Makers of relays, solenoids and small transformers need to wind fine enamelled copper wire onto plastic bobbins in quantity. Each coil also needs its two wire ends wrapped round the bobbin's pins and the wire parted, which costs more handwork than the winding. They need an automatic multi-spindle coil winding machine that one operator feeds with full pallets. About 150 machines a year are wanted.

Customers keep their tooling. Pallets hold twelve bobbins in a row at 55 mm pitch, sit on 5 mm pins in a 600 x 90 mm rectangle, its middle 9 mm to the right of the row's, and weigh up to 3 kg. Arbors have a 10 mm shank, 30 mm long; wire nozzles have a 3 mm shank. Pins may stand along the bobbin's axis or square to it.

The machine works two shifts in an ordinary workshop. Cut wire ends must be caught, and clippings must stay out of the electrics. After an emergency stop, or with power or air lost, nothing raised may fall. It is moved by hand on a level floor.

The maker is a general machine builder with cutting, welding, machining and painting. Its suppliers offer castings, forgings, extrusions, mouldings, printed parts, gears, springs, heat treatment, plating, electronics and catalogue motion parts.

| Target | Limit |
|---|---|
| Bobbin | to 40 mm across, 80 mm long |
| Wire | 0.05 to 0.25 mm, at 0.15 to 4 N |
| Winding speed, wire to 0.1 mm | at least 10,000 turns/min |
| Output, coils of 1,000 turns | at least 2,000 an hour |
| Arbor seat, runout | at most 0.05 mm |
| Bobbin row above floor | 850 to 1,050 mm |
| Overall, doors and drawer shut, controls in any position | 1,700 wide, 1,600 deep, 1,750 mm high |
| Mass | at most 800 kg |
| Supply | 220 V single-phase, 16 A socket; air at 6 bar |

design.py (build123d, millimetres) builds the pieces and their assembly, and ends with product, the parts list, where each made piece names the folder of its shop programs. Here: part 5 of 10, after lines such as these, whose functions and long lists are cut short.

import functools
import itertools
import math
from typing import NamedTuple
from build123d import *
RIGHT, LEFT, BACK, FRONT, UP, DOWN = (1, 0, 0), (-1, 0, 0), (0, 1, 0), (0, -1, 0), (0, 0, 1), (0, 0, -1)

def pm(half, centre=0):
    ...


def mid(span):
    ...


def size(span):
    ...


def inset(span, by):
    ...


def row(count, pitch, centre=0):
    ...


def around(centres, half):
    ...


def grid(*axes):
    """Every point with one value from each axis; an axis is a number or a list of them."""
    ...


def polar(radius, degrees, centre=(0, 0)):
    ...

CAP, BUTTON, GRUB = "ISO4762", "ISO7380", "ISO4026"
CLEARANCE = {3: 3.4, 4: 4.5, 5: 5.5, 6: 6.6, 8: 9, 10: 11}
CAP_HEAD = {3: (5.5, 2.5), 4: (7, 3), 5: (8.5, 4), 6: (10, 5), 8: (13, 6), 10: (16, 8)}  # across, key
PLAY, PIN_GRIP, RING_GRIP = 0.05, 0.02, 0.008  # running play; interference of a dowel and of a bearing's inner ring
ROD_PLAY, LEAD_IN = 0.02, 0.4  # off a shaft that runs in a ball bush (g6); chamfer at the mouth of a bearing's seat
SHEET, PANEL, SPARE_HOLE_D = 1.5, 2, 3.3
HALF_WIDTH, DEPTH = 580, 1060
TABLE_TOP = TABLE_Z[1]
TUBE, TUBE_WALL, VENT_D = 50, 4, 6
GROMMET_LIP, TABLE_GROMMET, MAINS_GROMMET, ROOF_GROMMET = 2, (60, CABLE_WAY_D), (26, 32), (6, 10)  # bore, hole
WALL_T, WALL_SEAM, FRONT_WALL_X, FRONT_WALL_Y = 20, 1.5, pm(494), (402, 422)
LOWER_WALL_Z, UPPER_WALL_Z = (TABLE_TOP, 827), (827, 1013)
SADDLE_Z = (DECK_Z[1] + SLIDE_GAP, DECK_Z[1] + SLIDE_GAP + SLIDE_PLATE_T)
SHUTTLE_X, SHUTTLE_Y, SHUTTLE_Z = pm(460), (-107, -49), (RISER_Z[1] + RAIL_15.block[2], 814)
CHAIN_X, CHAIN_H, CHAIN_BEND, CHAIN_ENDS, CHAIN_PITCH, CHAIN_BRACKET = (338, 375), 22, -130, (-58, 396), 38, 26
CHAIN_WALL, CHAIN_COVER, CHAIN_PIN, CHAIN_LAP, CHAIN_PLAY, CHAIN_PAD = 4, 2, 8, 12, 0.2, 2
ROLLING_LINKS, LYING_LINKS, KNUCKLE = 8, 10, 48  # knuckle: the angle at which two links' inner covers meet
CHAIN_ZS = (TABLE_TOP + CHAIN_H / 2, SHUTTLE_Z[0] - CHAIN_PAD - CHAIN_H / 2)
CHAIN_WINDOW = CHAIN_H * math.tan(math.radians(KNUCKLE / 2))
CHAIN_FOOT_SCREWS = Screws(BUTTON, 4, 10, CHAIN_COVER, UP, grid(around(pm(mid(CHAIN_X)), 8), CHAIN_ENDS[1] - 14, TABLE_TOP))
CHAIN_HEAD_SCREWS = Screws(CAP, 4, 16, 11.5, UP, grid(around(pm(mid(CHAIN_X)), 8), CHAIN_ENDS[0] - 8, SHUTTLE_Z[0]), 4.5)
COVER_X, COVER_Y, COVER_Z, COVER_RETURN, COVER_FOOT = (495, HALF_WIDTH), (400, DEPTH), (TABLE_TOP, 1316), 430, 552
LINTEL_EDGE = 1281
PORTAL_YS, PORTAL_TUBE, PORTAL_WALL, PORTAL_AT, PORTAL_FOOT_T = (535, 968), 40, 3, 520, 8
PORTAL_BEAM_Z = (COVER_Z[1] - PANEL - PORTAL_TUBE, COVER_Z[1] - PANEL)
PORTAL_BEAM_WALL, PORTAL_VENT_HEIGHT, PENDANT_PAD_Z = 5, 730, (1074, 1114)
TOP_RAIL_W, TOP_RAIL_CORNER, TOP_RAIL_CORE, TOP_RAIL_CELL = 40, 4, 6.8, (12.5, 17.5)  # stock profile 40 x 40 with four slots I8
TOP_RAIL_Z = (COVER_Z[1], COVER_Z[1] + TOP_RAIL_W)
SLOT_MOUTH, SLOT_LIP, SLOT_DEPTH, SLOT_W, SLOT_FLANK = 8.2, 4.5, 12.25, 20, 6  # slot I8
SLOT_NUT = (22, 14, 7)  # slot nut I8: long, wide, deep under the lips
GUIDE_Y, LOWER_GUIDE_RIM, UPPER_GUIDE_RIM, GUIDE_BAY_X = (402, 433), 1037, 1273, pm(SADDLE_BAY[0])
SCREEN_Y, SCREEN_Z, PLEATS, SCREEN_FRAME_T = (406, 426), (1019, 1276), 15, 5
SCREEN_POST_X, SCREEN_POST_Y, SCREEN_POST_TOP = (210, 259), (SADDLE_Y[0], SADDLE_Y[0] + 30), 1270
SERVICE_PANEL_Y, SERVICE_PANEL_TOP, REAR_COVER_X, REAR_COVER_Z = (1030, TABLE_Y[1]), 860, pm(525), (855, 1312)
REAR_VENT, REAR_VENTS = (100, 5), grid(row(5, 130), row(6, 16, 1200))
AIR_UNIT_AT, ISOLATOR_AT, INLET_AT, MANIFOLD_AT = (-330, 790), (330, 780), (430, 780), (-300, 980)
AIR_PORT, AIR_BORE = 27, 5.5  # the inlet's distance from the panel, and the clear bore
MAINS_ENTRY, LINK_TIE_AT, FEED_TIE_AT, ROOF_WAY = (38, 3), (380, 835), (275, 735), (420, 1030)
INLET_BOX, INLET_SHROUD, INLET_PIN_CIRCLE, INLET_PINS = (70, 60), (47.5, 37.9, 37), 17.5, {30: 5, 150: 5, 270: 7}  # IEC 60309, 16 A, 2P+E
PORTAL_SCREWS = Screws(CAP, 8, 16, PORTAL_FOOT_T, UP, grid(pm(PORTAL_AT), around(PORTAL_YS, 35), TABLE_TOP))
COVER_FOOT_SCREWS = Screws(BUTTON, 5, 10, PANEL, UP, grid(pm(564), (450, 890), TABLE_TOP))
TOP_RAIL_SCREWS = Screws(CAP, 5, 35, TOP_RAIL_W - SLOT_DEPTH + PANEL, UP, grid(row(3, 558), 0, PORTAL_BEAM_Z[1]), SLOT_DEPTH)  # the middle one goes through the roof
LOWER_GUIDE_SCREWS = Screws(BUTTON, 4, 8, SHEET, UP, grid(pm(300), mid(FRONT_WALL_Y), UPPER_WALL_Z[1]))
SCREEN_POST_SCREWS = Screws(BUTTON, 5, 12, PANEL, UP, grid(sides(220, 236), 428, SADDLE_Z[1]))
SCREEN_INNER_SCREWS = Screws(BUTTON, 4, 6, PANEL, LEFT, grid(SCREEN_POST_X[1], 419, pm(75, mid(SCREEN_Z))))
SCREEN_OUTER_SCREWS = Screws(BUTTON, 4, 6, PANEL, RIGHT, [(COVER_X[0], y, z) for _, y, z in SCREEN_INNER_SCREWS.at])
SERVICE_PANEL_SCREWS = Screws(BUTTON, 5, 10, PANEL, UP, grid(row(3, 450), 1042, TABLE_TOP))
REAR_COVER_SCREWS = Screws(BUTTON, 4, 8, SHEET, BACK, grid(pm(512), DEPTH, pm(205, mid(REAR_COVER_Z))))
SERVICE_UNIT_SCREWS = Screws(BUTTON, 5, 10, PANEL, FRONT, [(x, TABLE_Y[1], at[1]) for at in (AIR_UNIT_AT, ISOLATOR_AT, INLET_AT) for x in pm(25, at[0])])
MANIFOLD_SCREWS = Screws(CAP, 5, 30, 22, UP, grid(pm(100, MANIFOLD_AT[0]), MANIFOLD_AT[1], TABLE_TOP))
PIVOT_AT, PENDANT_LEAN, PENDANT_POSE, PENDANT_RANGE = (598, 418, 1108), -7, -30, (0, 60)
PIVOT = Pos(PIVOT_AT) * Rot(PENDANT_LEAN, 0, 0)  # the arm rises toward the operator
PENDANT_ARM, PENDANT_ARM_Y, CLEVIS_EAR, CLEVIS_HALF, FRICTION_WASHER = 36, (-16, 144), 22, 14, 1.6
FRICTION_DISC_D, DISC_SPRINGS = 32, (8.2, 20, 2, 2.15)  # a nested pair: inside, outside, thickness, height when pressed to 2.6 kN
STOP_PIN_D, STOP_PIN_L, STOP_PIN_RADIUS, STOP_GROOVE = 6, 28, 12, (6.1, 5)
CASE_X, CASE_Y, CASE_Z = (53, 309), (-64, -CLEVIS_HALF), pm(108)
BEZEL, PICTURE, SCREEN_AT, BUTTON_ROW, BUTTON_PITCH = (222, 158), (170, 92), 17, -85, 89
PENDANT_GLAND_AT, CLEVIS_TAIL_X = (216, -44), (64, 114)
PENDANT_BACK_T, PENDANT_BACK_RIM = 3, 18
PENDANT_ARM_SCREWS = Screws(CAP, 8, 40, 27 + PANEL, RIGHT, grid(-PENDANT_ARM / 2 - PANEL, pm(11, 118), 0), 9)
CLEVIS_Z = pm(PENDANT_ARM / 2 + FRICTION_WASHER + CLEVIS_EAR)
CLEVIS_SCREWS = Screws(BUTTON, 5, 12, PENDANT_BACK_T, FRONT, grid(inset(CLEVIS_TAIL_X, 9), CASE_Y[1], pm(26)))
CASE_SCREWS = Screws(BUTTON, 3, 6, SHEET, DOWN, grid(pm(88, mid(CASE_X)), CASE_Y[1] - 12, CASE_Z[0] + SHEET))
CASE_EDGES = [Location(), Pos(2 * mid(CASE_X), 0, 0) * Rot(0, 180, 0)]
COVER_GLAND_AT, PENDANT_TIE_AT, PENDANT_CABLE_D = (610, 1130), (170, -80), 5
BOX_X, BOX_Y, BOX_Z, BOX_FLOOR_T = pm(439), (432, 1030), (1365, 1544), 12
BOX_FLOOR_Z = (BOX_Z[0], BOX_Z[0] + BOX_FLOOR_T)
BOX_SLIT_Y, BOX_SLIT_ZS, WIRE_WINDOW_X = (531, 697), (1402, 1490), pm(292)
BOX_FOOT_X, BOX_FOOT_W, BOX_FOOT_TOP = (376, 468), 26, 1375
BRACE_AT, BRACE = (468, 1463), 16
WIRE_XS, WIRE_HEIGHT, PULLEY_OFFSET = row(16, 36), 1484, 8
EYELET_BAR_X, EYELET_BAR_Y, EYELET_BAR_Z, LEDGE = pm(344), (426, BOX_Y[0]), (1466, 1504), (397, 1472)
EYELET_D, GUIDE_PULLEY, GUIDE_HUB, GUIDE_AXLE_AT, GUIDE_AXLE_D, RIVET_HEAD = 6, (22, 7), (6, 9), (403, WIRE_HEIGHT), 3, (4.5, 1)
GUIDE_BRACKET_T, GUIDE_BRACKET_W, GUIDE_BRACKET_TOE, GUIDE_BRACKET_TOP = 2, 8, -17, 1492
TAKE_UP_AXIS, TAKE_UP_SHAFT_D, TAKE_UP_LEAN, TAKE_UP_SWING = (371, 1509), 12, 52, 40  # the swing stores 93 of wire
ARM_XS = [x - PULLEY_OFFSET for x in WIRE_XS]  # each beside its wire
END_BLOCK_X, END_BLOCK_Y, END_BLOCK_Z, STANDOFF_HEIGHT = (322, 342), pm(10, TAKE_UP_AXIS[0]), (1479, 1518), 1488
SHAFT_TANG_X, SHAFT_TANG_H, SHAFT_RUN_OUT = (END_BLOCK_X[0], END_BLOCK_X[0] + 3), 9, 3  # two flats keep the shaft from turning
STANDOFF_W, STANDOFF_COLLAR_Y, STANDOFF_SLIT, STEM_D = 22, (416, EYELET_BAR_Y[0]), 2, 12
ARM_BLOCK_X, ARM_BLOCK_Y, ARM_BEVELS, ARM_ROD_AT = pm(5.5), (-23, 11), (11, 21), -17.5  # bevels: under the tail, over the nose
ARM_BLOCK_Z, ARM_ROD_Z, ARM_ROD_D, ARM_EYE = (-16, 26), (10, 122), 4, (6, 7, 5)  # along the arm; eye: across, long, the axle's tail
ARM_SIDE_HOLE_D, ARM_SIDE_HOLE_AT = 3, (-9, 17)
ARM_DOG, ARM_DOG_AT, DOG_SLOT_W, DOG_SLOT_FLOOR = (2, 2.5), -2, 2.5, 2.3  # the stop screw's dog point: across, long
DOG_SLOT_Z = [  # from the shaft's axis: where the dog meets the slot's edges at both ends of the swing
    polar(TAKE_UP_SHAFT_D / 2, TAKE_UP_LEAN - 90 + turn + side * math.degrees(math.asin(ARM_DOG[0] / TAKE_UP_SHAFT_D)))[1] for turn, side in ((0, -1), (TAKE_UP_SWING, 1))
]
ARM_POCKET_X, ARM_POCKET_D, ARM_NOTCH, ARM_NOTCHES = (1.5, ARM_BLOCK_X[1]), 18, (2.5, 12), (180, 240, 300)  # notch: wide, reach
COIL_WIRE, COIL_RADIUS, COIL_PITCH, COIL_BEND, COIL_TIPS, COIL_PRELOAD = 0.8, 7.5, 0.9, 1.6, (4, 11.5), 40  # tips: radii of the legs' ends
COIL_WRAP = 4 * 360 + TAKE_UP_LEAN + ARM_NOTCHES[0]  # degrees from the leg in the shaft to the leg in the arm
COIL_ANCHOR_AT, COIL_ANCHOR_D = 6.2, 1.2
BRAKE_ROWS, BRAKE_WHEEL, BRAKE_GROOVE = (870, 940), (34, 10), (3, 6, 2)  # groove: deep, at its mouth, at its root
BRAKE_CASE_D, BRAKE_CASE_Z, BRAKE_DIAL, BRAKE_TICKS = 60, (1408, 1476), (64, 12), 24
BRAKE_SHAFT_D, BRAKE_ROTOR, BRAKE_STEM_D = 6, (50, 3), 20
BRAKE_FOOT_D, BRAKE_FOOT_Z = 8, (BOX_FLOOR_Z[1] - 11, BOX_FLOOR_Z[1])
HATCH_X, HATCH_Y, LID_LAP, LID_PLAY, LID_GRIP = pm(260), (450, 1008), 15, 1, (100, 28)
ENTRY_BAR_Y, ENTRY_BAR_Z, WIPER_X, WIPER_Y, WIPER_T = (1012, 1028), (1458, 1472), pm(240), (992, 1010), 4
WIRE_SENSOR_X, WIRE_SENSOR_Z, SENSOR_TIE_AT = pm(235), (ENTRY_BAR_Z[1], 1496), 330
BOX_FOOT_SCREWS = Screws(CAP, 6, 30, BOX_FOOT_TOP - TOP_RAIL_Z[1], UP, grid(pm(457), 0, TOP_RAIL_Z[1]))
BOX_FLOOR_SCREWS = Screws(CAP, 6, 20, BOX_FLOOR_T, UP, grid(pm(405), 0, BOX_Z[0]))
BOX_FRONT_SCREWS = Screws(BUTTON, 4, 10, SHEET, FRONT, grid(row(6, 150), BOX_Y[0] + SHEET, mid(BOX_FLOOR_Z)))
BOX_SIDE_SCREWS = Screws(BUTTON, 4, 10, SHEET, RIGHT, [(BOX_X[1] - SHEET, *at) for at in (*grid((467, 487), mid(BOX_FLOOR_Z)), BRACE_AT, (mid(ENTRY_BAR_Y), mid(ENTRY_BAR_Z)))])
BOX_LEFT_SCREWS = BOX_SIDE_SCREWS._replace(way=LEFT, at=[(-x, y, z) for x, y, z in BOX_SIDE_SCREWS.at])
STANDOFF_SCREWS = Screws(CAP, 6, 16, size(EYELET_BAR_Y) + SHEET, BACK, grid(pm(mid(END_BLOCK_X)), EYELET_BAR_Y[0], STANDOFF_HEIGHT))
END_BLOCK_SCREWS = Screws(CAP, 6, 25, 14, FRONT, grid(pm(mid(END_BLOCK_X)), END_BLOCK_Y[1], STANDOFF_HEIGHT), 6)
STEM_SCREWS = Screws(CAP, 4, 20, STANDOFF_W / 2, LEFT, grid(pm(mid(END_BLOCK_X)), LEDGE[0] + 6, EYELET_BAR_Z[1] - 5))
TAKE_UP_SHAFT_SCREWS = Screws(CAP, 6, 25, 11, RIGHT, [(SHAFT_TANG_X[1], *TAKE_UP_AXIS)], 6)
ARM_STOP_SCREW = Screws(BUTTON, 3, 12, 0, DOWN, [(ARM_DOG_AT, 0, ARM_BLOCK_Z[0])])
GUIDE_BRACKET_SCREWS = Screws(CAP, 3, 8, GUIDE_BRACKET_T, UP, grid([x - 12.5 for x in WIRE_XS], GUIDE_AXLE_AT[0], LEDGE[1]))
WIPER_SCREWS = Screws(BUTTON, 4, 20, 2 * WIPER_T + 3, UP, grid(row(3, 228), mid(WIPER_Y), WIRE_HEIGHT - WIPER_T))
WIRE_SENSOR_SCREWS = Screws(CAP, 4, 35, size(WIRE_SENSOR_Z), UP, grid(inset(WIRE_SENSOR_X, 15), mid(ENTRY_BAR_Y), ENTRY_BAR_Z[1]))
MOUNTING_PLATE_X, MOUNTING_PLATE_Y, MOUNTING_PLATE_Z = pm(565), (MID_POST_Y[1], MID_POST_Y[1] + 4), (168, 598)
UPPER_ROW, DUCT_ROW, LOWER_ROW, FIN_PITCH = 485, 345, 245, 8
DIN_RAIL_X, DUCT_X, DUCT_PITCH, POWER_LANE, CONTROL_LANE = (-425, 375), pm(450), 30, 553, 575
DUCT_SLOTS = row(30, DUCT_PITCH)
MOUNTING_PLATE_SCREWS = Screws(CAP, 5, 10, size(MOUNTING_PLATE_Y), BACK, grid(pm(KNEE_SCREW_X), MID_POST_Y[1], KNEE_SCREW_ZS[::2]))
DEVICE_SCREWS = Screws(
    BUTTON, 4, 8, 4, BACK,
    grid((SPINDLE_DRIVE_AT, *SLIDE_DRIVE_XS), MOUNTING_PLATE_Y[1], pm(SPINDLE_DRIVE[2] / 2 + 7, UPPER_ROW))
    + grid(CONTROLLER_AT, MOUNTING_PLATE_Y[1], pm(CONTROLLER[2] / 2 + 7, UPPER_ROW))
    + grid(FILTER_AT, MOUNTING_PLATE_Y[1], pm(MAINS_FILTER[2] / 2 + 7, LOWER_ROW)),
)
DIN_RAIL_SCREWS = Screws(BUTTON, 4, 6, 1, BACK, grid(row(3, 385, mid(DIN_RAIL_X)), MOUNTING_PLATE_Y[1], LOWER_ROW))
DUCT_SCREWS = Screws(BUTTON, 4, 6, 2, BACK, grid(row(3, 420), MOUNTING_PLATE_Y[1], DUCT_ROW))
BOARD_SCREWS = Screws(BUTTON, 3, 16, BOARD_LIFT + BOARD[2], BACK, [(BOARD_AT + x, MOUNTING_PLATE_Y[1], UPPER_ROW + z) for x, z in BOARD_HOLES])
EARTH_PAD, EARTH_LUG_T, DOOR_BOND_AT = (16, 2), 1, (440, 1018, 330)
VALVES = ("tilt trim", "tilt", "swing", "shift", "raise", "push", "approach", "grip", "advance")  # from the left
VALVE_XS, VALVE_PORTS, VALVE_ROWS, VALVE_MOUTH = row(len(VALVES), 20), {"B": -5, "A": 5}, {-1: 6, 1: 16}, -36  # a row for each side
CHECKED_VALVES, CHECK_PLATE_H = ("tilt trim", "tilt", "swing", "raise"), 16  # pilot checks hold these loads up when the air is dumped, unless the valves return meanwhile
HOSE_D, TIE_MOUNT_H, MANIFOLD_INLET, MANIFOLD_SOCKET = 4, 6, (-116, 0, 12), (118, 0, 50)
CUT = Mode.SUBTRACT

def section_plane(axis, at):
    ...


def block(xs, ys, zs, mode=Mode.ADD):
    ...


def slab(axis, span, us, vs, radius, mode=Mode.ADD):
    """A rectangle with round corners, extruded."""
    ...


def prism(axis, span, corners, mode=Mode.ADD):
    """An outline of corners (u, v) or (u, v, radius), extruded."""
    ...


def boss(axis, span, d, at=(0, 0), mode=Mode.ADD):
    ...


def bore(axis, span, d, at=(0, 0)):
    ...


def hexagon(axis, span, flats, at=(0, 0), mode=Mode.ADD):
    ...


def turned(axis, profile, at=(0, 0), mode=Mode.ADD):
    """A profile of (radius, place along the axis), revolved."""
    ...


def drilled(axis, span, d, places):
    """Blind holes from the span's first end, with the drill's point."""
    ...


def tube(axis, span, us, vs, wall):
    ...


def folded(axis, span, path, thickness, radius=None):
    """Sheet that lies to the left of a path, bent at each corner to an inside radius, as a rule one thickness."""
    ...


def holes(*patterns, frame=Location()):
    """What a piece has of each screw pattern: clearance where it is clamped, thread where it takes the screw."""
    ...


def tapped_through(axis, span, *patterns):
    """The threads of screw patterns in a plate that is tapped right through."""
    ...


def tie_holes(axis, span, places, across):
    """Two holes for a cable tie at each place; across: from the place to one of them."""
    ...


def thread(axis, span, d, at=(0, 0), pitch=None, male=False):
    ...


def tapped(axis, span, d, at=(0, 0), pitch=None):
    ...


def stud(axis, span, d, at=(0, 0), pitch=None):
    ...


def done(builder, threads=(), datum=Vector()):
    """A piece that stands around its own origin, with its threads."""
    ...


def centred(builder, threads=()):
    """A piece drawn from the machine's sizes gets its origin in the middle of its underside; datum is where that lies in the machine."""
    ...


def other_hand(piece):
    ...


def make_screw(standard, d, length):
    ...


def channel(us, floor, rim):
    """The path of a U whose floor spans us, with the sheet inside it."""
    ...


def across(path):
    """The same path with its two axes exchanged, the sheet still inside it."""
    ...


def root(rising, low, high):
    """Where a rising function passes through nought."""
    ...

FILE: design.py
def pins_round(bend, travel):
    """The rolling links' pins (y, z), from the table to the shuttle, a pitch apart along two straights and a half circle about bend."""
    radius = size(CHAIN_ZS) / 2

    def track(run):
        turn = min(max(run / radius, 0), math.pi)
        y, z = polar(radius, 90 + math.degrees(turn), (bend, mid(CHAIN_ZS)))
        return (y + abs(run - radius * turn), z)

    runs = [bend - (CHAIN_ENDS[0] - CHAIN_BRACKET + travel)]
    for _ in range(ROLLING_LINKS):
        runs.append(root(lambda run: math.dist(track(run), track(runs[-1])) - CHAIN_PITCH, runs[-1], runs[-1] + 2 * CHAIN_PITCH))
    return [track(run) for run in runs[::-1]]


@functools.cache
def chain_pins(travel=0):
    """The bend follows the shuttle so that the first pin stays where it lies."""
    foot = pins_round(CHAIN_BEND, 0)[0][0]
    return pins_round(root(lambda bend: pins_round(bend, travel)[0][0] - foot, CHAIN_BEND, CHAIN_BEND + travel), travel)


def chain_leans(travel=0):
    return [math.degrees(math.atan2(abs(b[1] - a[1]), a[0] - b[0])) for a, b in itertools.pairwise(chain_pins(travel))]


def knuckle_angles(travel=0):
    return [b - a for a, b in itertools.pairwise([0, *chain_leans(travel)])]


def chain_sleeve(xs, ys, z):
    """Side plates and covers between two pins' places."""
    with BuildSketch(section_plane("x", xs[0])) as section, Locations((mid(ys), z)):
        SlotCenterToCenter(size(ys), CHAIN_H)
    extrude(section.sketch, size(xs), RIGHT)
    block(inset(xs, CHAIN_WALL), ys, pm(CHAIN_H / 2 - CHAIN_COVER, z), CUT)
    for y, beyond in zip(inset(ys, CHAIN_PLAY), inset(ys, -CHAIN_LAP)):
        block(inset(xs, CHAIN_WALL), (y, beyond), pm(CHAIN_LAP, z), CUT)


def knuckle(xs, y, z, pins, inward=1):
    """One half of a lap joint: the side plates' inner halves with the pins, or their outer halves with the eyes."""
    lap = (pm(CHAIN_LAP, y), pm(CHAIN_LAP, z))
    block(inset(xs, CHAIN_WALL), pm(CHAIN_WINDOW / 2, y), (z, z + inward * CHAIN_LAP), CUT)
    if pins:
        for span in zip(xs, inset(xs, CHAIN_WALL / 2 + CHAIN_PLAY)):
            block(span, *lap, CUT)
            boss("x", span, CHAIN_PIN - CHAIN_PLAY, (y, z))
    else:
        for span in zip(inset(xs, CHAIN_WALL / 2), inset(xs, CHAIN_WALL)):
            block(span, *lap, CUT)
        bore("x", xs, CHAIN_PIN, (y, z))


def make_chain_link():
    xs = pm(size(CHAIN_X) / 2)
    with BuildPart() as p:
        chain_sleeve(xs, (-CHAIN_PITCH, 0), 0)
        knuckle(xs, 0, 0, pins=False)
        knuckle(xs, -CHAIN_PITCH, 0, pins=True)
    return done(p)


def make_energy_chain():
    """The fixed end and the links that never leave the table, in one piece"""
    (front, z), rear, room = chain_pins()[0], CHAIN_ENDS[1], inset(CHAIN_X, CHAIN_WALL)
    with BuildPart() as p:
        chain_sleeve(CHAIN_X, (front, rear - CHAIN_LAP / 2), z)
        block(CHAIN_X, (rear, rear + CHAIN_LAP), pm(CHAIN_LAP, z), CUT)
        knuckle(CHAIN_X, front, z, pins=True)
        with Locations(*[(mid(CHAIN_X), front + (k + 1) * CHAIN_PITCH, z + CHAIN_H / 2) for k in range(LYING_LINKS)]):
            Box(size(room), CHAIN_WINDOW, CHAIN_H, mode=CUT)
            Box(size(CHAIN_X), 2, 16, mode=CUT)
        block(room, (rear - CHAIN_BRACKET, rear), (z, z + CHAIN_LAP), CUT)
        holes(CHAIN_FOOT_SCREWS)
    return centred(p)


def make_chain_bracket():
    (front, z), rear, top = chain_pins()[-1], CHAIN_ENDS[0], SHUTTLE_Z[0]
    floor = (z - CHAIN_H / 2, z - CHAIN_H / 2 + CHAIN_COVER)
    with BuildPart() as p:
        chain_sleeve(CHAIN_X, (front, rear + CHAIN_PLAY), z)
        block(CHAIN_X, (rear, rear + CHAIN_LAP), pm(CHAIN_LAP, z), CUT)
        knuckle(CHAIN_X, front, z, pins=False, inward=-1)
        block(CHAIN_X, (front + CHAIN_LAP, rear), (top - 5, top))
        block(pm(4, mid(CHAIN_X)), (rear, rear + 16), floor)  # tongue for the tie
        threads = tapped("z", (top, top - 5), 4, [at[:2] for at in CHAIN_HEAD_SCREWS.at[2:]])
    return centred(p, threads)


# ---- Upper housing
def make_portal_post():
    with BuildPart() as p:
        tube("z", (TABLE_TOP + PORTAL_FOOT_T, PORTAL_BEAM_Z[0]), pm(PORTAL_TUBE / 2), pm(PORTAL_TUBE / 2), PORTAL_WALL)
        bore("y", (PORTAL_TUBE / 2 - PORTAL_WALL, PORTAL_TUBE / 2), VENT_D, (0, PORTAL_VENT_HEIGHT))
    return centred(p)


def make_portal_foot():
    with BuildPart() as p:
        slab("z", (TABLE_TOP, TABLE_TOP + PORTAL_FOOT_T), pm(25), pm(47), 4)
        holes(PORTAL_SCREWS, frame=Pos(-PORTAL_AT, -PORTAL_YS[0], 0))
    return centred(p)


def make_portal_beam():
    with BuildPart() as p:
        tube("x", pm(HALF_WIDTH - 6), pm(PORTAL_TUBE / 2), PORTAL_BEAM_Z, PORTAL_BEAM_WALL)
        holes(TOP_RAIL_SCREWS)
    return centred(p)


def make_pendant_pad():
    with BuildPart() as p:
        block((PORTAL_AT + PORTAL_TUBE / 2, HALF_WIDTH - PANEL), pm(PORTAL_TUBE / 2, PORTAL_YS[0]), PENDANT_PAD_Z)
        holes(PENDANT_ARM_SCREWS, frame=PIVOT)
    return centred(p)


def top_rail_holes():
    for y in PORTAL_YS:
        holes(TOP_RAIL_SCREWS, frame=Pos(0, y, 0))


def plain_blue_cover():
    (inner, outer), (front, rear), (low, top) = COVER_X, COVER_Y, COVER_Z
    with BuildPart() as p:
        folded("z", inset(COVER_Z, 2 * PANEL), [(inner, COVER_RETURN), (inner, front), (outer, front), (outer, rear), (inner, rear)], PANEL)
        folded("y", inset(COVER_Y, 2 * PANEL), [(COVER_FOOT, low), (outer, low), (outer, top), (inner, top)], PANEL)
        block(inset(COVER_X, 2 * PANEL), (front, front + PANEL), COVER_Z)
        holes(COVER_FOOT_SCREWS, REAR_COVER_SCREWS, SCREEN_OUTER_SCREWS)
        top_rail_holes()
    return centred(p)


def make_left_blue_cover():
    return other_hand(plain_blue_cover())


def make_right_blue_cover():
    plain = plain_blue_cover()
    with BuildPart() as p:
        with Locations(plain.datum):
            add(plain)
        bore("x", (HALF_WIDTH - PANEL, HALF_WIDTH), 16.2, COVER_GLAND_AT)
        holes(PENDANT_ARM_SCREWS, frame=PIVOT)
    return centred(p)


def make_roof():
    (front, rear), top = COVER_Y, COVER_Z[1]
    with BuildPart() as p:
        folded("x", pm(COVER_X[0] - 0.5), [(rear, LINTEL_EDGE), (rear, top), (front, top), (front, LINTEL_EDGE), (front + 20, LINTEL_EDGE)], PANEL)
        bore("z", (top - PANEL, top), ROOF_GROMMET[1], ROOF_WAY)
        top_rail_holes()
    return centred(p)


def make_top_rail():
    xs, face = pm(HALF_WIDTH - 2), TOP_RAIL_W / 2
    lip, floor = face - SLOT_LIP, face - SLOT_DEPTH
    flank = [(SLOT_MOUTH / 2, face), (SLOT_MOUTH / 2, lip), (SLOT_W / 2, lip), (SLOT_W / 2, floor + SLOT_FLANK), (SLOT_W / 2 - SLOT_FLANK, floor)]
    with BuildPart() as p:
        with BuildSketch(Plane((xs[0], 0, mid(TOP_RAIL_Z)), BACK, RIGHT)):
            RectangleRounded(TOP_RAIL_W, TOP_RAIL_W, TOP_RAIL_CORNER)
            Circle(TOP_RAIL_CORE / 2, mode=CUT)
            with PolarLocations(0, 4):
                Polygon(*flank[::-1], *[(-u, v) for u, v in flank], align=None, mode=CUT)
            with Locations(*grid(pm(mid(TOP_RAIL_CELL)), pm(mid(TOP_RAIL_CELL)))):
                RectangleRounded(size(TOP_RAIL_CELL), size(TOP_RAIL_CELL), 1.5, mode=CUT)
        extrude(amount=size(xs))
        holes(TOP_RAIL_SCREWS)
    return centred(p)


def make_slot_nut():
    """Its shoulders, at z = 0, bear under the slot's lips"""
    (long, wide, deep), neck, high = SLOT_NUT, SLOT_MOUTH / 2 - 0.2, SLOT_LIP - 1.5
    flank = [(neck, -deep), (wide / 2, wide / 2 - neck - deep), (wide / 2, 0), (neck, 0), (neck, high)]
    with BuildPart() as p:
        prism("x", pm(long / 2), flank + [(-u, v) for u, v in flank[::-1]])
        threads = tapped("z", (high, -deep), BOX_FOOT_SCREWS.d)
    return done(p, threads)

def make_lower_screen_guide():
    with BuildPart() as p:
        folded("x", FRONT_WALL_X, channel(GUIDE_Y, UPPER_WALL_Z[1], LOWER_GUIDE_RIM), SHEET)
        block(GUIDE_BAY_X, (GUIDE_Y[0], GUIDE_Y[0] + 3 * SHEET), (UPPER_WALL_Z[1], LOWER_GUIDE_RIM), CUT)  # finger room under the lift back plate
        holes(LOWER_GUIDE_SCREWS)
    return centred(p)


def make_upper_screen_guide():
    with BuildPart() as p:
        folded("x", FRONT_WALL_X, channel(GUIDE_Y, LINTEL_EDGE, UPPER_GUIDE_RIM), 1)
    return centred(p)


def make_right_screen_post():
    (inner, outer), (front, rear), foot = SCREEN_POST_X, SCREEN_POST_Y, SADDLE_Z[1]
    with BuildPart() as p:
        folded("z", (foot + 2 * PANEL, SCREEN_POST_TOP), [(inner, front), (outer, front), (outer, SCREEN_Y[1])], PANEL)
        folded("x", (inner, outer - 2 * PANEL), [(front, SCREEN_POST_TOP), (front, foot), (rear, foot)], PANEL)
        holes(SCREEN_POST_SCREWS, SCREEN_INNER_SCREWS)
    return centred(p)


def make_left_screen_post():
    return other_hand(make_right_screen_post())


def make_pleated_screen():
    ends = (SCREEN_POST_X[1], COVER_X[0])
    cloth, (front, rear) = inset(ends, SCREEN_FRAME_T), SCREEN_Y
    folds = [(cloth[0] + k * size(cloth) / (2 * PLEATS), front if k % 2 else rear - 1.5) for k in range(2 * PLEATS + 1)]
    with BuildPart() as p:
        prism("z", SCREEN_Z, folds + [(x, y + 1.5) for x, y in folds[::-1]])
        threads = screen_frame((ends[1], cloth[1]))
    return centred(p, threads)


def screen_frame(xs):
    block(xs, SCREEN_Y, SCREEN_Z)
    return tapped("x", xs, 4, [at[1:] for at in SCREEN_INNER_SCREWS.at])


def make_screen_end():
    with BuildPart() as p:
        threads = screen_frame((SCREEN_POST_X[1], SCREEN_POST_X[1] + SCREEN_FRAME_T))
    return centred(p, threads)


def make_service_panel():
    wall = (SERVICE_PANEL_Y[1] - PANEL, SERVICE_PANEL_Y[1])
    with BuildPart() as p:
        folded("x", FRONT_WALL_X, [(SERVICE_PANEL_Y[0], TABLE_TOP), (wall[1], TABLE_TOP), (wall[1], SERVICE_PANEL_TOP)], PANEL)
        bore("y", wall, 25, AIR_UNIT_AT)
        bore("y", wall, MAINS_GROMMET[1], [ISOLATOR_AT, INLET_AT])
        tie_holes("y", wall, [LINK_TIE_AT], (0, 8))
        tie_holes("y", wall, [FEED_TIE_AT], (8, 0))
        holes(SERVICE_PANEL_SCREWS, SERVICE_UNIT_SCREWS)
    return centred(p)


def make_rear_cover():
    with BuildPart() as p:
        slab("y", (DEPTH, DEPTH + SHEET), REAR_COVER_X, REAR_COVER_Z, 4)
        with BuildSketch(section_plane("y", DEPTH + SHEET)), Locations(*REAR_VENTS):
            SlotOverall(*REAR_VENT)  # vents for the motors' heat
        extrude(amount=SHEET, mode=CUT)
        holes(REAR_COVER_SCREWS)
    return centred(p)


def make_air_unit():
    with BuildPart() as p:
        slab("z", pm(22), pm(60), (0, 50), 5)
        boss("z", (-105, -22), 40, (-28, 27))  # filter bowl
        boss("z", (22, 58), 32, (-28, 27))  # regulator knob
        boss("y", (50, 64), 40, (-28, 0))  # gauge
        block((18, 46), (10, 40), (22, 56))  # dump valve coil
        boss("y", (50, 58), 10, (32, 0))  # soft-start throttle
        bore("x", (-60, 3), AIR_BORE, (AIR_PORT, 0))
        bore("y", (0, AIR_PORT), AIR_BORE)
        threads = tapped("y", (0, 10), 5, grid(pm(25), 0)) + tapped("x", (-60, -47), 13.16, (AIR_PORT, 0), 1.337)  # G1/4 port
    return done(p, threads)


def make_isolator():
    with BuildPart() as p:
        slab("y", (0, 55), pm(40), pm(55), 6)
        boss("y", (55, 60), 56)
        slab("y", (60, 76), pm(6), pm(26), 4)
        bore("y", (0, MAINS_ENTRY[1]), MAINS_ENTRY[0])
        threads = tapped("y", (0, 10), 5, grid(pm(25), 0))
    return done(p, threads)


def make_mains_inlet():
    """The shop's lead plugs in from the right."""
    (wide, deep), (outside, inside, long) = INLET_BOX, INLET_SHROUD
    axis, shroud = (deep / 2, 0), (wide / 2, wide / 2 + long)
    with BuildPart() as p:
        slab("y", (0, deep), pm(wide / 2), pm(deep / 2), 6)
        bore("y", (0, MAINS_ENTRY[1]), MAINS_ENTRY[0])
        boss("x", shroud, outside, axis)
        bore("x", shroud, inside, axis)
        for angle, d in INLET_PINS.items():
            boss("x", (shroud[0], shroud[1] - 1), d, polar(INLET_PIN_CIRCLE / 2, angle, axis))
        threads = tapped("y", (0, 10), 5, grid(pm(25), 0))
    return done(p, threads)


def make_gland(cable_d):
    with BuildPart() as p:
        boss("z", (-8, 0), 16)
        hexagon("z", (0, 3.5), 19)
        turned("z", [(0, 3.5), (7.6, 3.5), (7.6, 5.5), (10.6, 5.5), (10.6, 19), (7.6, 25), (0, 25)])
        bore("z", (-8, 25), cable_d + 0.1)
    return done(p)


def make_valve_manifold():
    with BuildPart() as p:
        block(pm(108), pm(30), (0, MANIFOLD_SCREWS.grip))
        for valve, x in zip(VALVES, VALVE_XS):
            seat = MANIFOLD_SCREWS.grip
            if valve in CHECKED_VALVES:
                block(pm(9, x), pm(40), (seat, seat + CHECK_PLATE_H))
                seat += CHECK_PLATE_H
            block(pm(9, x), pm(50), (seat, seat + 28))
        boss("y", (VALVE_MOUTH, 0), 8, grid(around(VALVE_XS, VALVE_PORTS["A"]), list(VALVE_ROWS.values())))
        boss("x", (MANIFOLD_INLET[0], 0), 14, MANIFOLD_INLET[1:])
        block(pm(10, MANIFOLD_SOCKET[0]), pm(30), (0, MANIFOLD_SOCKET[2]))
        bore("z", (0, MANIFOLD_SCREWS.grip), CLEARANCE[5], grid(pm(100), 0))
    return done(p)


# ---- Pendant
def make_pendant_arm():
    zs, (wide, deep) = pm(PENDANT_ARM / 2), STOP_GROOVE
    with BuildPart() as p:
        slab("z", zs, pm(PENDANT_ARM / 2), PENDANT_ARM_Y, 8)
        bore("z", zs, 8.1)
        with BuildSketch(Plane.XY.offset(zs[1])):  # the stop pin's way
            SlotArc(Edge.make_circle(STOP_PIN_RADIUS, Plane.XY, *[PENDANT_POSE + end for end in PENDANT_RANGE]), wide)
        extrude(amount=-deep, mode=CUT)
        holes(PENDANT_ARM_SCREWS)
    return centred(p)


def make_pendant_clevis():
    gap, half = PENDANT_ARM / 2 + FRICTION_WASHER, CLEVIS_HALF
    with BuildPart() as p:
        prism("z", CLEVIS_Z, [(-half, -half, 10), (CLEVIS_TAIL_X[1], -half), (CLEVIS_TAIL_X[1], 2), (CLEVIS_TAIL_X[0], half), (-half, half, 10)])
        block((-half, CASE_X[0]), pm(half), pm(gap), CUT)
        bore("z", CLEVIS_Z, 8.2)
        bore("z", (gap, gap + CLEVIS_EAR), STOP_PIN_D - PIN_GRIP, (STOP_PIN_RADIUS, 0))
        holes(CLEVIS_SCREWS)
    return centred(p)


def make_disc_springs():
    inside, outside, thick, high = DISC_SPRINGS
    with BuildPart() as p:
        turned("z", [(inside / 2, 0), (outside / 2, high - thick), (outside / 2, high), (inside / 2, thick)])
    return done(p)


def make_pendant_case():
    face = (CASE_Y[0], CASE_Y[0] + SHEET)
    with BuildPart() as p:
        folded("z", inset(CASE_Z, 2 * SHEET), channel(CASE_X, *CASE_Y), SHEET)
        folded("x", inset(CASE_X, 2 * SHEET), across(channel(CASE_Z, *CASE_Y)), SHEET)
        slab("y", face, pm(BEZEL[0] / 2 - 5, mid(CASE_X)), pm(BEZEL[1] / 2 - 5, SCREEN_AT), 1, CUT)
        for x, d in zip(row(3, BUTTON_PITCH, mid(CASE_X)), (16.2, 16.2, 22.3)):  # 16 and 22 holes
            bore("y", face, d, (x, BUTTON_ROW))
        bore("z", (CASE_Z[0], CASE_Z[0] + SHEET), 16.2, PENDANT_GLAND_AT)
        for edge in CASE_EDGES:
            holes(CASE_SCREWS, frame=edge)
    return centred(p)


def make_pendant_back():
    with BuildPart() as p:
        folded("x", inset(CASE_X, SHEET + 0.3), across(channel(inset(CASE_Z, SHEET), CASE_Y[1], CASE_Y[1] - PENDANT_BACK_RIM)), PENDANT_BACK_T)
        tie_holes("y", (CASE_Y[1] - PENDANT_BACK_T, CASE_Y[1]), [PENDANT_TIE_AT], (6, 0))
        holes(CLEVIS_SCREWS)
        for edge in CASE_EDGES:
            holes(CASE_SCREWS, frame=edge)
    return centred(p)


def make_touch_panel():
    with BuildPart() as p:
        slab("z", (0, 5), pm(BEZEL[0] / 2), pm(BEZEL[1] / 2), 5)
        chamfer(p.edges().group_by(Axis.Z)[-1], 1.5)
        slab("z", (-32, 0), pm(BEZEL[0] / 2 - 5), pm(BEZEL[1] / 2 - 5), 1)
        for x in pm(BEZEL[0] / 2 - 5):  # pockets for the clips
            block(pm(3, x), pm(10), (-22, -18), CUT)
        block(pm(PICTURE[0] / 2), pm(PICTURE[1] / 2), (3, 5), CUT)
    return done(p)


def make_touch_glass():
    with BuildPart() as p:
        block(pm(PICTURE[0] / 2), pm(PICTURE[1] / 2), (3, 4.5))
    return done(p)


def make_panel_clip():
    """It hooks into the side of the touch panel and presses on the case from behind."""
    side = BEZEL[0] / 2 - 5
    with BuildPart() as p:
        block((side, side + 10), pm(10), (-22, -10))
        block((side - 3, side), pm(10), (-22, -18))
        boss("z", (-28, -SHEET), 4, (side + 6, 0))
    return done(p)


def make_push_button():
    with BuildPart() as p:
        slab("z", (0, 5), pm(13), pm(10), 1.5)
        slab("z", (5, 8), pm(11), pm(8), 1)
        threads = stud("z", (0, -12), 16, pitch=1)
        boss("z", (-28, -12), 14)
    return done(p, threads)


def make_emergency_stop():
    with BuildPart() as p:
        turned("z", [(0, 0), (14, 0), (14, 6), (10, 6), (10, 12), (17, 12), (17, 19), (14, 22), (7, 24), (0, 24)])
        threads = stud("z", (0, -12), 22, pitch=1.5)
        boss("z", (-36, -12), 19)
    return done(p, threads)


# ---- Tensioner box and take-up arms
def brake_places():
    """One brake for each spindle. The wire takes one turn round the root of its wheel, whose rim stays clear of the next wire."""
    return [(x + BRAKE_WHEEL[0] / 2 - BRAKE_GROOVE[0], BRAKE_ROWS[k % 2]) for k, x in enumerate(WIRE_XS[2:-2])]


def make_box_foot():
    (inner, outer), step, low = BOX_FOOT_X, BOX_X[1] + 1, TOP_RAIL_Z[1]
    with BuildPart() as p:
        prism("y", pm(BOX_FOOT_W / 2), [(inner, low), (outer, low), (outer, BOX_FOOT_TOP), (step, BOX_FOOT_TOP), (step, BOX_Z[0]), (inner, BOX_Z[0])])
        holes(BOX_FOOT_SCREWS, BOX_FLOOR_SCREWS)
    return centred(p)


def make_box_floor():
    with BuildPart() as p:
        slab("z", BOX_FLOOR_Z, inset(BOX_X, SHEET), (BOX_Y[0] + SHEET, BOX_Y[1]), 3)
        threads = tapped("z", BOX_FLOOR_Z[::-1], BRAKE_FOOT_D, brake_places())
        holes(BOX_FRONT_SCREWS, BOX_SIDE_SCREWS, BOX_LEFT_SCREWS)
        for y in PORTAL_YS:
            holes(BOX_FLOOR_SCREWS, frame=Pos(0, y, 0))
    return centred(p, threads)


def make_tensioner_hood():
    (front, rear), (rim, top) = BOX_Y, BOX_Z
    with BuildPart() as p:
        folded("y", inset(BOX_Y, 2 * SHEET), channel(BOX_X, top, rim), SHEET)
        folded("x", inset(BOX_X, 2 * SHEET), [(rear, top - 15), (rear, top), (front, top), (front, rim)], SHEET)
        block(BOX_X, (front, front + SHEET), (rim, top - 2 * SHEET))
        for side in (-1, 1):
            block((side * (BOX_X[1] - SHEET), side * BOX_X[1]), (front + SHEET + 0.5, rear), (rim, top - 2 * SHEET))
        for z in BOX_SLIT_ZS:  # knock-out
            block(BOX_X, BOX_SLIT_Y, pm(SHEET / 2, z), CUT)
        slab("y", (front, front + SHEET), WIRE_WINDOW_X, inset(EYELET_BAR_Z, 2), 3, CUT)
        slab("z", (top - SHEET, top), HATCH_X, HATCH_Y, 3, CUT)  # to thread the wires and set the brakes
        holes(BOX_FRONT_SCREWS, BOX_SIDE_SCREWS, BOX_LEFT_SCREWS, STANDOFF_SCREWS)
    return centred(p)


def make_tensioner_lid():
    """It lies on the hood by its sides, and its two flanges hang in the hatch"""
    seat, ys = BOX_Z[1], inset(HATCH_Y, LID_PLAY)
    with BuildPart() as p:
        folded("x", inset(HATCH_X, 3 * LID_PLAY), channel(ys, seat + SHEET, seat - LID_LAP), SHEET)
        slab("z", (seat, seat + SHEET), inset(HATCH_X, -LID_LAP), inset(ys, 4 * SHEET), 4)
        with BuildSketch(Plane.XY.offset(seat)), Locations(*grid(pm(size(HATCH_X) / 3), mid(HATCH_Y) + 100)):
            SlotOverall(*LID_GRIP, rotation=90)  # grips, which also let out the brakes' heat
        extrude(amount=SHEET, mode=CUT)
    return centred(p)


def make_hood_brace():
    with BuildPart() as p:
        block(inset(BOX_X, SHEET), pm(BRACE / 2, BRACE_AT[0]), pm(BRACE / 2, BRACE_AT[1]))
        holes(BOX_SIDE_SCREWS, BOX_LEFT_SCREWS)
    return centred(p)


def make_eyelet_bar():
    (front, rear), (low, top) = EYELET_BAR_Y, EYELET_BAR_Z
    with BuildPart() as p:
        prism("x", EYELET_BAR_X, [(LEDGE[0], low), (rear, low), (rear, top), (front, top), (front, LEDGE[1]), LEDGE])
        bore("y", EYELET_BAR_Y, EYELET_D, grid(WIRE_XS, WIRE_HEIGHT))
        tapped_through("z", (low, LEDGE[1]), GUIDE_BRACKET_SCREWS)
        holes(STANDOFF_SCREWS)
    return centred(p)


def make_eyelet():
    with BuildPart() as p:
        turned("z", [(1.25, -5), (EYELET_D / 2 - 0.03, -5), (EYELET_D / 2 - 0.03, 0), (4.4, 0), (4.4, 1.5), (3.4, 2.5), (2.4, 2.5), (1.25, 1)])
    return done(p)


def make_guide_pulley():
    """It runs on a sealed bearing in its hub, and is drawn fast on its axle"""
    (radius, half), (hub, reach) = ([v / 2 for v in sizes] for sizes in (GUIDE_PULLEY, GUIDE_HUB))
    side = [(GUIDE_AXLE_D / 2, reach), (hub, reach), (hub, half), (radius - 1, half), (radius, half - 1), (radius, 1.5)]
    with BuildPart() as p:
        turned("x", side + [(radius - 3, 0)] + [(r, -x) for r, x in side[::-1]])
    return done(p)


def pulley_axle(x, at):
    hub = pm(GUIDE_HUB[1] / 2, x)
    boss("x", hub, GUIDE_AXLE_D, at)
    boss("x", (hub[1], hub[1] + RIVET_HEAD[1]), RIVET_HEAD[0], at)


def make_guide_bracket():
    """It holds its pulley in line with the eyelet; the wire passes under the pulley, under the shaft beside the arm's block, and over the take-up pulley."""
    cheek, seat, (x, y, ledge), d = WIRE_XS[0] - GUIDE_HUB[1] / 2, LEDGE[1] + GUIDE_BRACKET_T, GUIDE_BRACKET_SCREWS.at[0], GUIDE_BRACKET_SCREWS.d
    with BuildPart() as p:
        folded("y", pm(GUIDE_BRACKET_W / 2, y), [(WIRE_XS[0] + GUIDE_BRACKET_TOE, ledge), (cheek, ledge), (cheek, GUIDE_BRACKET_TOP)], GUIDE_BRACKET_T, 1)
        chamfer(p.edges().filter_by(Axis.X).group_by(Axis.Z)[-1], 1.5)
        pulley_axle(WIRE_XS[0], GUIDE_AXLE_AT)
        boss("z", (seat, seat + d), CAP_HEAD[d][0], (x, y))
        hexagon("z", (seat + d / 2, seat + d), CAP_HEAD[d][1], (x, y), CUT)
        threads = stud("z", (ledge, seat - GUIDE_BRACKET_SCREWS.length), d, (x, y))
    return centred(p, threads)


def make_take_up_standoff():
    """A slit clamp for the stem that carries the take-up shaft, on a round collar."""
    at, ys = (mid(END_BLOCK_X), STANDOFF_HEIGHT), (LEDGE[0], STANDOFF_COLLAR_Y[0])
    with BuildPart() as p:
        block(pm(STANDOFF_W / 2, at[0]), ys, (LEDGE[1], EYELET_BAR_Z[1]))
        boss("y", STANDOFF_COLLAR_Y, STANDOFF_W - 1, at)
        bore("y", ys, STEM_D, at)
        block(pm(STANDOFF_SLIT / 2, at[0]), (ys[0], STANDOFF_COLLAR_Y[1]), (STANDOFF_HEIGHT + STEM_D / 2 - 0.5, EYELET_BAR_Z[1]), CUT)
        tapped_through("y", STANDOFF_COLLAR_Y, STANDOFF_SCREWS)
        holes(STEM_SCREWS)
    return centred(p)


def make_take_up_stem():
    with BuildPart() as p:
        boss("y", (END_BLOCK_Y[1], STANDOFF_COLLAR_Y[0]), STEM_D - ROD_PLAY, (mid(END_BLOCK_X), STANDOFF_HEIGHT))
        chamfer(p.edges().sort_by(Axis.Y)[-1], 0.5)
        holes(END_BLOCK_SCREWS)
    return centred(p)


def make_right_shaft_end_block():
    y, z = TAKE_UP_AXIS
    with BuildPart() as p:
        block(END_BLOCK_X, END_BLOCK_Y, END_BLOCK_Z)
        slab("x", SHAFT_TANG_X, pm(TAKE_UP_SHAFT_D / 2 + 0.5, y), pm(SHAFT_TANG_H / 2, z), 2.5, CUT)
        holes(END_BLOCK_SCREWS, TAKE_UP_SHAFT_SCREWS)
    return centred(p)


def make_left_shaft_end_block():
    return other_hand(make_right_shaft_end_block())


def shaft_flat(end, side):
    """The spans along x and z of the cut for one flat. It runs out before the end block, so that only the shaft's end face seats."""
    flat = TAKE_UP_AXIS[1] + side * SHAFT_TANG_H / 2
    return [end * x for x in inset(SHAFT_TANG_X, -SHAFT_RUN_OUT - 0.5)], (flat, flat + side * TAKE_UP_SHAFT_D)


def make_take_up_shaft():
    """On its rear side it has, for each arm, a slot for the stop screw and a hole for the spring"""
    (y, z), radius = TAKE_UP_AXIS, TAKE_UP_SHAFT_D / 2
    with BuildPart() as p:
        boss("x", pm(SHAFT_TANG_X[1]), TAKE_UP_SHAFT_D - PLAY, TAKE_UP_AXIS)
        chamfer(p.edges().filter_by(GeomType.CIRCLE), 0.5)
        with BuildSketch(section_plane("y", y + DOG_SLOT_FLOOR)) as slots, Locations(*[(x + ARM_DOG_AT, z + mid(DOG_SLOT_Z)) for x in ARM_XS]):
            SlotOverall(size(DOG_SLOT_Z), DOG_SLOT_W, rotation=90)
        extrude(slots.sketch, radius, BACK, mode=CUT)
        drilled("y", (y + radius, y + COIL_TIPS[0] - 1), COIL_ANCHOR_D, [(x + COIL_ANCHOR_AT, z) for x in ARM_XS])
        for end, side in grid((-1, 1), (-1, 1)):
            slab("y", pm(radius, y), *shaft_flat(end, side), SHAFT_RUN_OUT, CUT)
        for end in swung(y):
            holes(TAKE_UP_SHAFT_SCREWS, frame=end)
    return centred(p)


def notch_end(angle):
    """The middle of a notch's round end; one flank of the notch touches a spring leg that points this way."""
    wide, reach = ARM_NOTCH
    return polar((wide - COIL_WIRE) / 2, angle + 90, polar(reach, angle))


def make_arm_block():
    """It swings on the shaft. Its stop screw runs in the shaft's slot, which ends the swing and keeps the arm beside its wire."""
    (under, over), (tail, nose), (tail_bevel, nose_bevel), (wide, reach) = ARM_BLOCK_Y, ARM_BLOCK_Z, ARM_BEVELS, ARM_NOTCH
    corners = [(over, tail), (over, nose - nose_bevel), (over - nose_bevel, nose), (under, nose), (under, tail + tail_bevel), (under + tail_bevel, tail)]
    with BuildPart() as p:
        prism("x", ARM_BLOCK_X, [(*corner, 2) for corner in corners])
        bore("x", ARM_BLOCK_X, TAKE_UP_SHAFT_D)
        bore("x", ARM_BLOCK_X, ARM_SIDE_HOLE_D, ARM_SIDE_HOLE_AT)
        with BuildSketch(section_plane("x", ARM_POCKET_X[0])):  # for the spring
            Circle(ARM_POCKET_D / 2)
            for angle in ARM_NOTCHES:
                with Locations(polar(-reach / 2, angle, notch_end(angle))):
                    SlotCenterToCenter(reach, wide, rotation=angle)
        extrude(amount=size(ARM_POCKET_X), mode=CUT)
        drilled("z", (nose, ARM_ROD_Z[0]), ARM_ROD_D, [(0, ARM_ROD_AT)])
        threads = tapped("z", (tail, -TAKE_UP_SHAFT_D / 2 + 0.5), ARM_STOP_SCREW.d, (ARM_DOG_AT, 0))
    return done(p, threads)


def make_arm_stop_screw():
    (across, long), tip = ARM_DOG, -ARM_STOP_SCREW.length
    with BuildPart() as p:
        add(make_screw(BUTTON, ARM_STOP_SCREW.d, -tip - long))
        boss("z", (tip, tip + long), across)
    return done(p, thread("z", (0, tip + long), ARM_STOP_SCREW.d, male=True))


def coil_leads():
    """The angles round the shaft that the bends into the spring's inner and outer leg take up."""
    return [math.degrees(math.asin(COIL_BEND / (COIL_RADIUS + side * COIL_BEND))) for side in (-1, 1)]


def make_take_up_spring():
    """The wire winds it tighter; when the wire slackens it lifts the arm. By the notch that its outer leg is hooked in, it keeps the wire
    at 0.02 to 0.12, 0.17 to 0.27 or 0.3 to 0.43 N"""
    (inner, outer), (lead_in, lead_out) = COIL_TIPS, coil_leads()
    rise = COIL_PITCH * (COIL_WRAP - lead_in - lead_out) / 360
    knee_in, knee_out = (COIL_BEND / math.tan(math.radians(lead)) for lead in (lead_in, lead_out))
    coils = Plane((COIL_ANCHOR_AT, 0, 0), x_dir=(0, *polar(1, lead_in)), z_dir=LEFT) * Helix(COIL_PITCH, rise, COIL_RADIUS, lefthand=True)
    with BuildPart() as p:
        with BuildLine():
            add(coils)
            leg_in = Line([(COIL_ANCHOR_AT, radius, 0) for radius in (inner, knee_in)])
            leg_out = Line([(COIL_ANCHOR_AT - rise, *polar(radius, COIL_WRAP)) for radius in (outer, knee_out)])
            for leg, end in ((leg_in, 0), (leg_out, 1)):
                TangentArc(leg @ 1, coils @ end, tangent=leg % 1)
        with BuildSketch(section_plane("y", inner)), Locations((COIL_ANCHOR_AT, 0)):
            Circle(COIL_WIRE / 2)
        sweep()
    return done(p)


def make_arm_rod():
    (across, long, tail), eye = ARM_EYE, (0, size(ARM_ROD_Z))
    with BuildPart() as p:
        boss("z", (0, size(ARM_ROD_Z)), ARM_ROD_D - PLAY)
        boss("x", pm(long / 2), across, eye)
        boss("x", (-long / 2 - tail, 0), GUIDE_AXLE_D, eye)
        pulley_axle(PULLEY_OFFSET, eye)
    return done(p)


def make_wire_brake():
    """Its dial turns one magnet ring against the other, and so sets the drag on the rotor between them"""
    (tip, foot), (low, top), (dial, high), (rotor, thick) = BRAKE_FOOT_Z, BRAKE_CASE_Z, BRAKE_DIAL, BRAKE_ROTOR
    with BuildPart() as p:
        hexagon("z", (foot, foot + 8), BRAKE_STEM_D + 2)
        boss("z", (foot, low), BRAKE_STEM_D)
        boss("z", BRAKE_CASE_Z, BRAKE_CASE_D)
        boss("z", (top - high, top), dial)
        with Locations((0, 0, top)), PolarLocations(dial / 2, BRAKE_TICKS):
            Box(8, 0.6, 0.8, mode=CUT)
        boss("y", (0, dial / 2 + 5), 7, (0, top - high / 2))  # the dial's lock screw
        bore("z", pm(thick / 2 + PLAY, mid(BRAKE_CASE_Z)), rotor + 2)
        bore("z", (low + 5, top), BRAKE_SHAFT_D + PLAY)
        threads = stud("z", (foot, tip), BRAKE_FOOT_D)
    return centred(p, threads)


def make_brake_wheel():
    """With its shaft and rotor"""
    (d, wide), (deep, mouth, root), (rotor, thick) = BRAKE_WHEEL, BRAKE_GROOVE, BRAKE_ROTOR
    half = [(0, wide / 2), (d / 2, wide / 2), (d / 2, mouth / 2), (d / 2 - deep, root / 2)]
    with BuildPart() as p:
        turned("z", [(r, WIRE_HEIGHT + side * z) for side in (1, -1) for r, z in half[::side]])
        boss("z", (BRAKE_CASE_Z[0] + 6, WIRE_HEIGHT), BRAKE_SHAFT_D)
        boss("z", pm(thick / 2, mid(BRAKE_CASE_Z)), rotor)
    return centred(p)


def make_entry_bar():
    (front, rear), (low, top), ledge = ENTRY_BAR_Y, ENTRY_BAR_Z, WIRE_HEIGHT - WIPER_T
    with BuildPart() as p:
        prism("x", inset(BOX_X, SHEET), [(WIPER_Y[0], low), (rear, low), (rear, top), (front, top), (front, ledge), (WIPER_Y[0], ledge)])
        tapped_through("z", ENTRY_BAR_Z, WIRE_SENSOR_SCREWS)
        holes(BOX_SIDE_SCREWS, BOX_LEFT_SCREWS, WIPER_SCREWS)
    return centred(p)


def make_wire_sensor():
    """Each wire enters by an eyelet of its own, which feels it run; one that stands still while the spindles wind stops the machine"""
    (front, rear), top, xs = ENTRY_BAR_Y, WIRE_SENSOR_Z[1], WIRE_XS[2:-2]
    with BuildPart() as p:
        slab("x", WIRE_SENSOR_X, ENTRY_BAR_Y, WIRE_SENSOR_Z, 1.5)
        for x in xs:
            turned("y", [(0, front), (3, front), (1.25, front + 3), (1.25, rear - 3), (3, rear), (0, rear)], (x, WIRE_HEIGHT), CUT)
        boss("z", (top, top + 1), 3, grid(xs, mid(ENTRY_BAR_Y)))  # lamps
        holes(WIRE_SENSOR_SCREWS)
    return centred(p)


def wiper_strip(thick):
    with BuildPart() as p:
        slab("z", (0, thick), WIPER_X, pm(size(WIPER_Y) / 2), 2)
        bore("z", (0, thick), CLEARANCE[4], [(x, 0) for x, _, _ in WIPER_SCREWS.at])
    return done(p)

def make_wiper_felt():
    return wiper_strip(WIPER_T)


def make_wiper_strap():
    return wiper_strip(WIPER_SCREWS.grip - 2 * WIPER_T)


# ---- Control cabinet
def make_mounting_plate():
    with BuildPart() as p:
        slab("y", MOUNTING_PLATE_Y, MOUNTING_PLATE_X, MOUNTING_PLATE_Z, 4)
        holes(MOUNTING_PLATE_SCREWS, DEVICE_SCREWS, DIN_RAIL_SCREWS, DUCT_SCREWS, BOARD_SCREWS)
    return centred(p)


def make_panel_device(wide, deep, high, fins=0):
    """A unit that is screwed to the plate by two ears, with its terminals down its front; a drive has its heat sink on one side."""
    with BuildPart() as p:
        slab("y", (0, deep), pm(wide / 2), pm(high / 2), 2)
        slab("y", (0, DEVICE_SCREWS.grip), pm(12), pm(high / 2 + 14), 3)
        block((4 - wide / 2, 16 - wide / 2), (deep, deep + 12), pm(0.35 * high))
        bore("y", (0, DEVICE_SCREWS.grip), CLEARANCE[4], grid(0, pm(high / 2 + 7)))
        if fins:
            with Locations(*grid(wide / 2, row(fins, FIN_PITCH, deep / 2), 0)):
                Box(wide / 4, FIN_PITCH - 2, high, mode=CUT)
            block(inset(pm(wide / 2), 6), (deep - 1, deep), pm(6, high / 2 - 12), CUT)  # display
    return done(p)


def make_din_rail():
    half = [(0, 13.5), (6.5, 13.5), (6.5, 17.5), (7.5, 17.5), (7.5, 12.5), (1, 12.5)]
    with BuildPart() as p:
        prism("x", DIN_RAIL_X, [(MOUNTING_PLATE_Y[1] + y, LOWER_ROW + side * z) for side in (1, -1) for y, z in half[::side]])
        holes(DIN_RAIL_SCREWS)
    return centred(p)


def make_rail_device(wide, deep, high, poles=1, toggle=False):
    """A unit that clips on the DIN rail, of so many poles or blocks side by side."""
    with BuildPart() as p:
        block(pm(wide / 2), (4, 0.7 * deep), pm(high / 2))
        block(pm(wide / 2), (4, deep), pm(22))
        block(pm(wide / 2), (4, 7.5), pm(16), CUT)
        block(pm(wide / 2), (6.5, 7.5), pm(17.5), CUT)
        with Locations(*grid(row(poles, wide / poles), deep, pm(16))):  # ways for the screwdriver
            Box(wide / poles - 2, 6, 4, mode=CUT)
        if toggle:
            prism("x", inset(pm(wide / 2), 2), [(deep, -4), (deep + 9, 3), (deep + 7, 7), (deep, 4)])
    return done(p)


def make_wiring_duct():
    back = MOUNTING_PLATE_Y[1]
    with BuildPart() as p:
        block(DUCT_X, (back, back + 60), pm(20, DUCT_ROW))
        block(DUCT_X, (back + DUCT_SCREWS.grip, back + 60), pm(18.5, DUCT_ROW), CUT)
        with Locations(*grid(DUCT_SLOTS, back + 36, DUCT_ROW)):
            Box(12, 48, 40, mode=CUT)
        bore("y", (back, back + DUCT_SCREWS.grip), 5.5, [(x, z) for x, _, z in DUCT_SCREWS.at])
    return centred(p)


def make_earth_stud():
    (d, pad), washer = EARTH_PAD, EARTH_PAD[1] + EARTH_LUG_T
    with BuildPart() as p:
        boss("z", (0, pad), d)
        boss("z", (pad, pad + 12), 6)
        boss("z", (washer, washer + 1), 11)
        hexagon("z", (washer + 1, washer + 6), 10)
    return done(p)
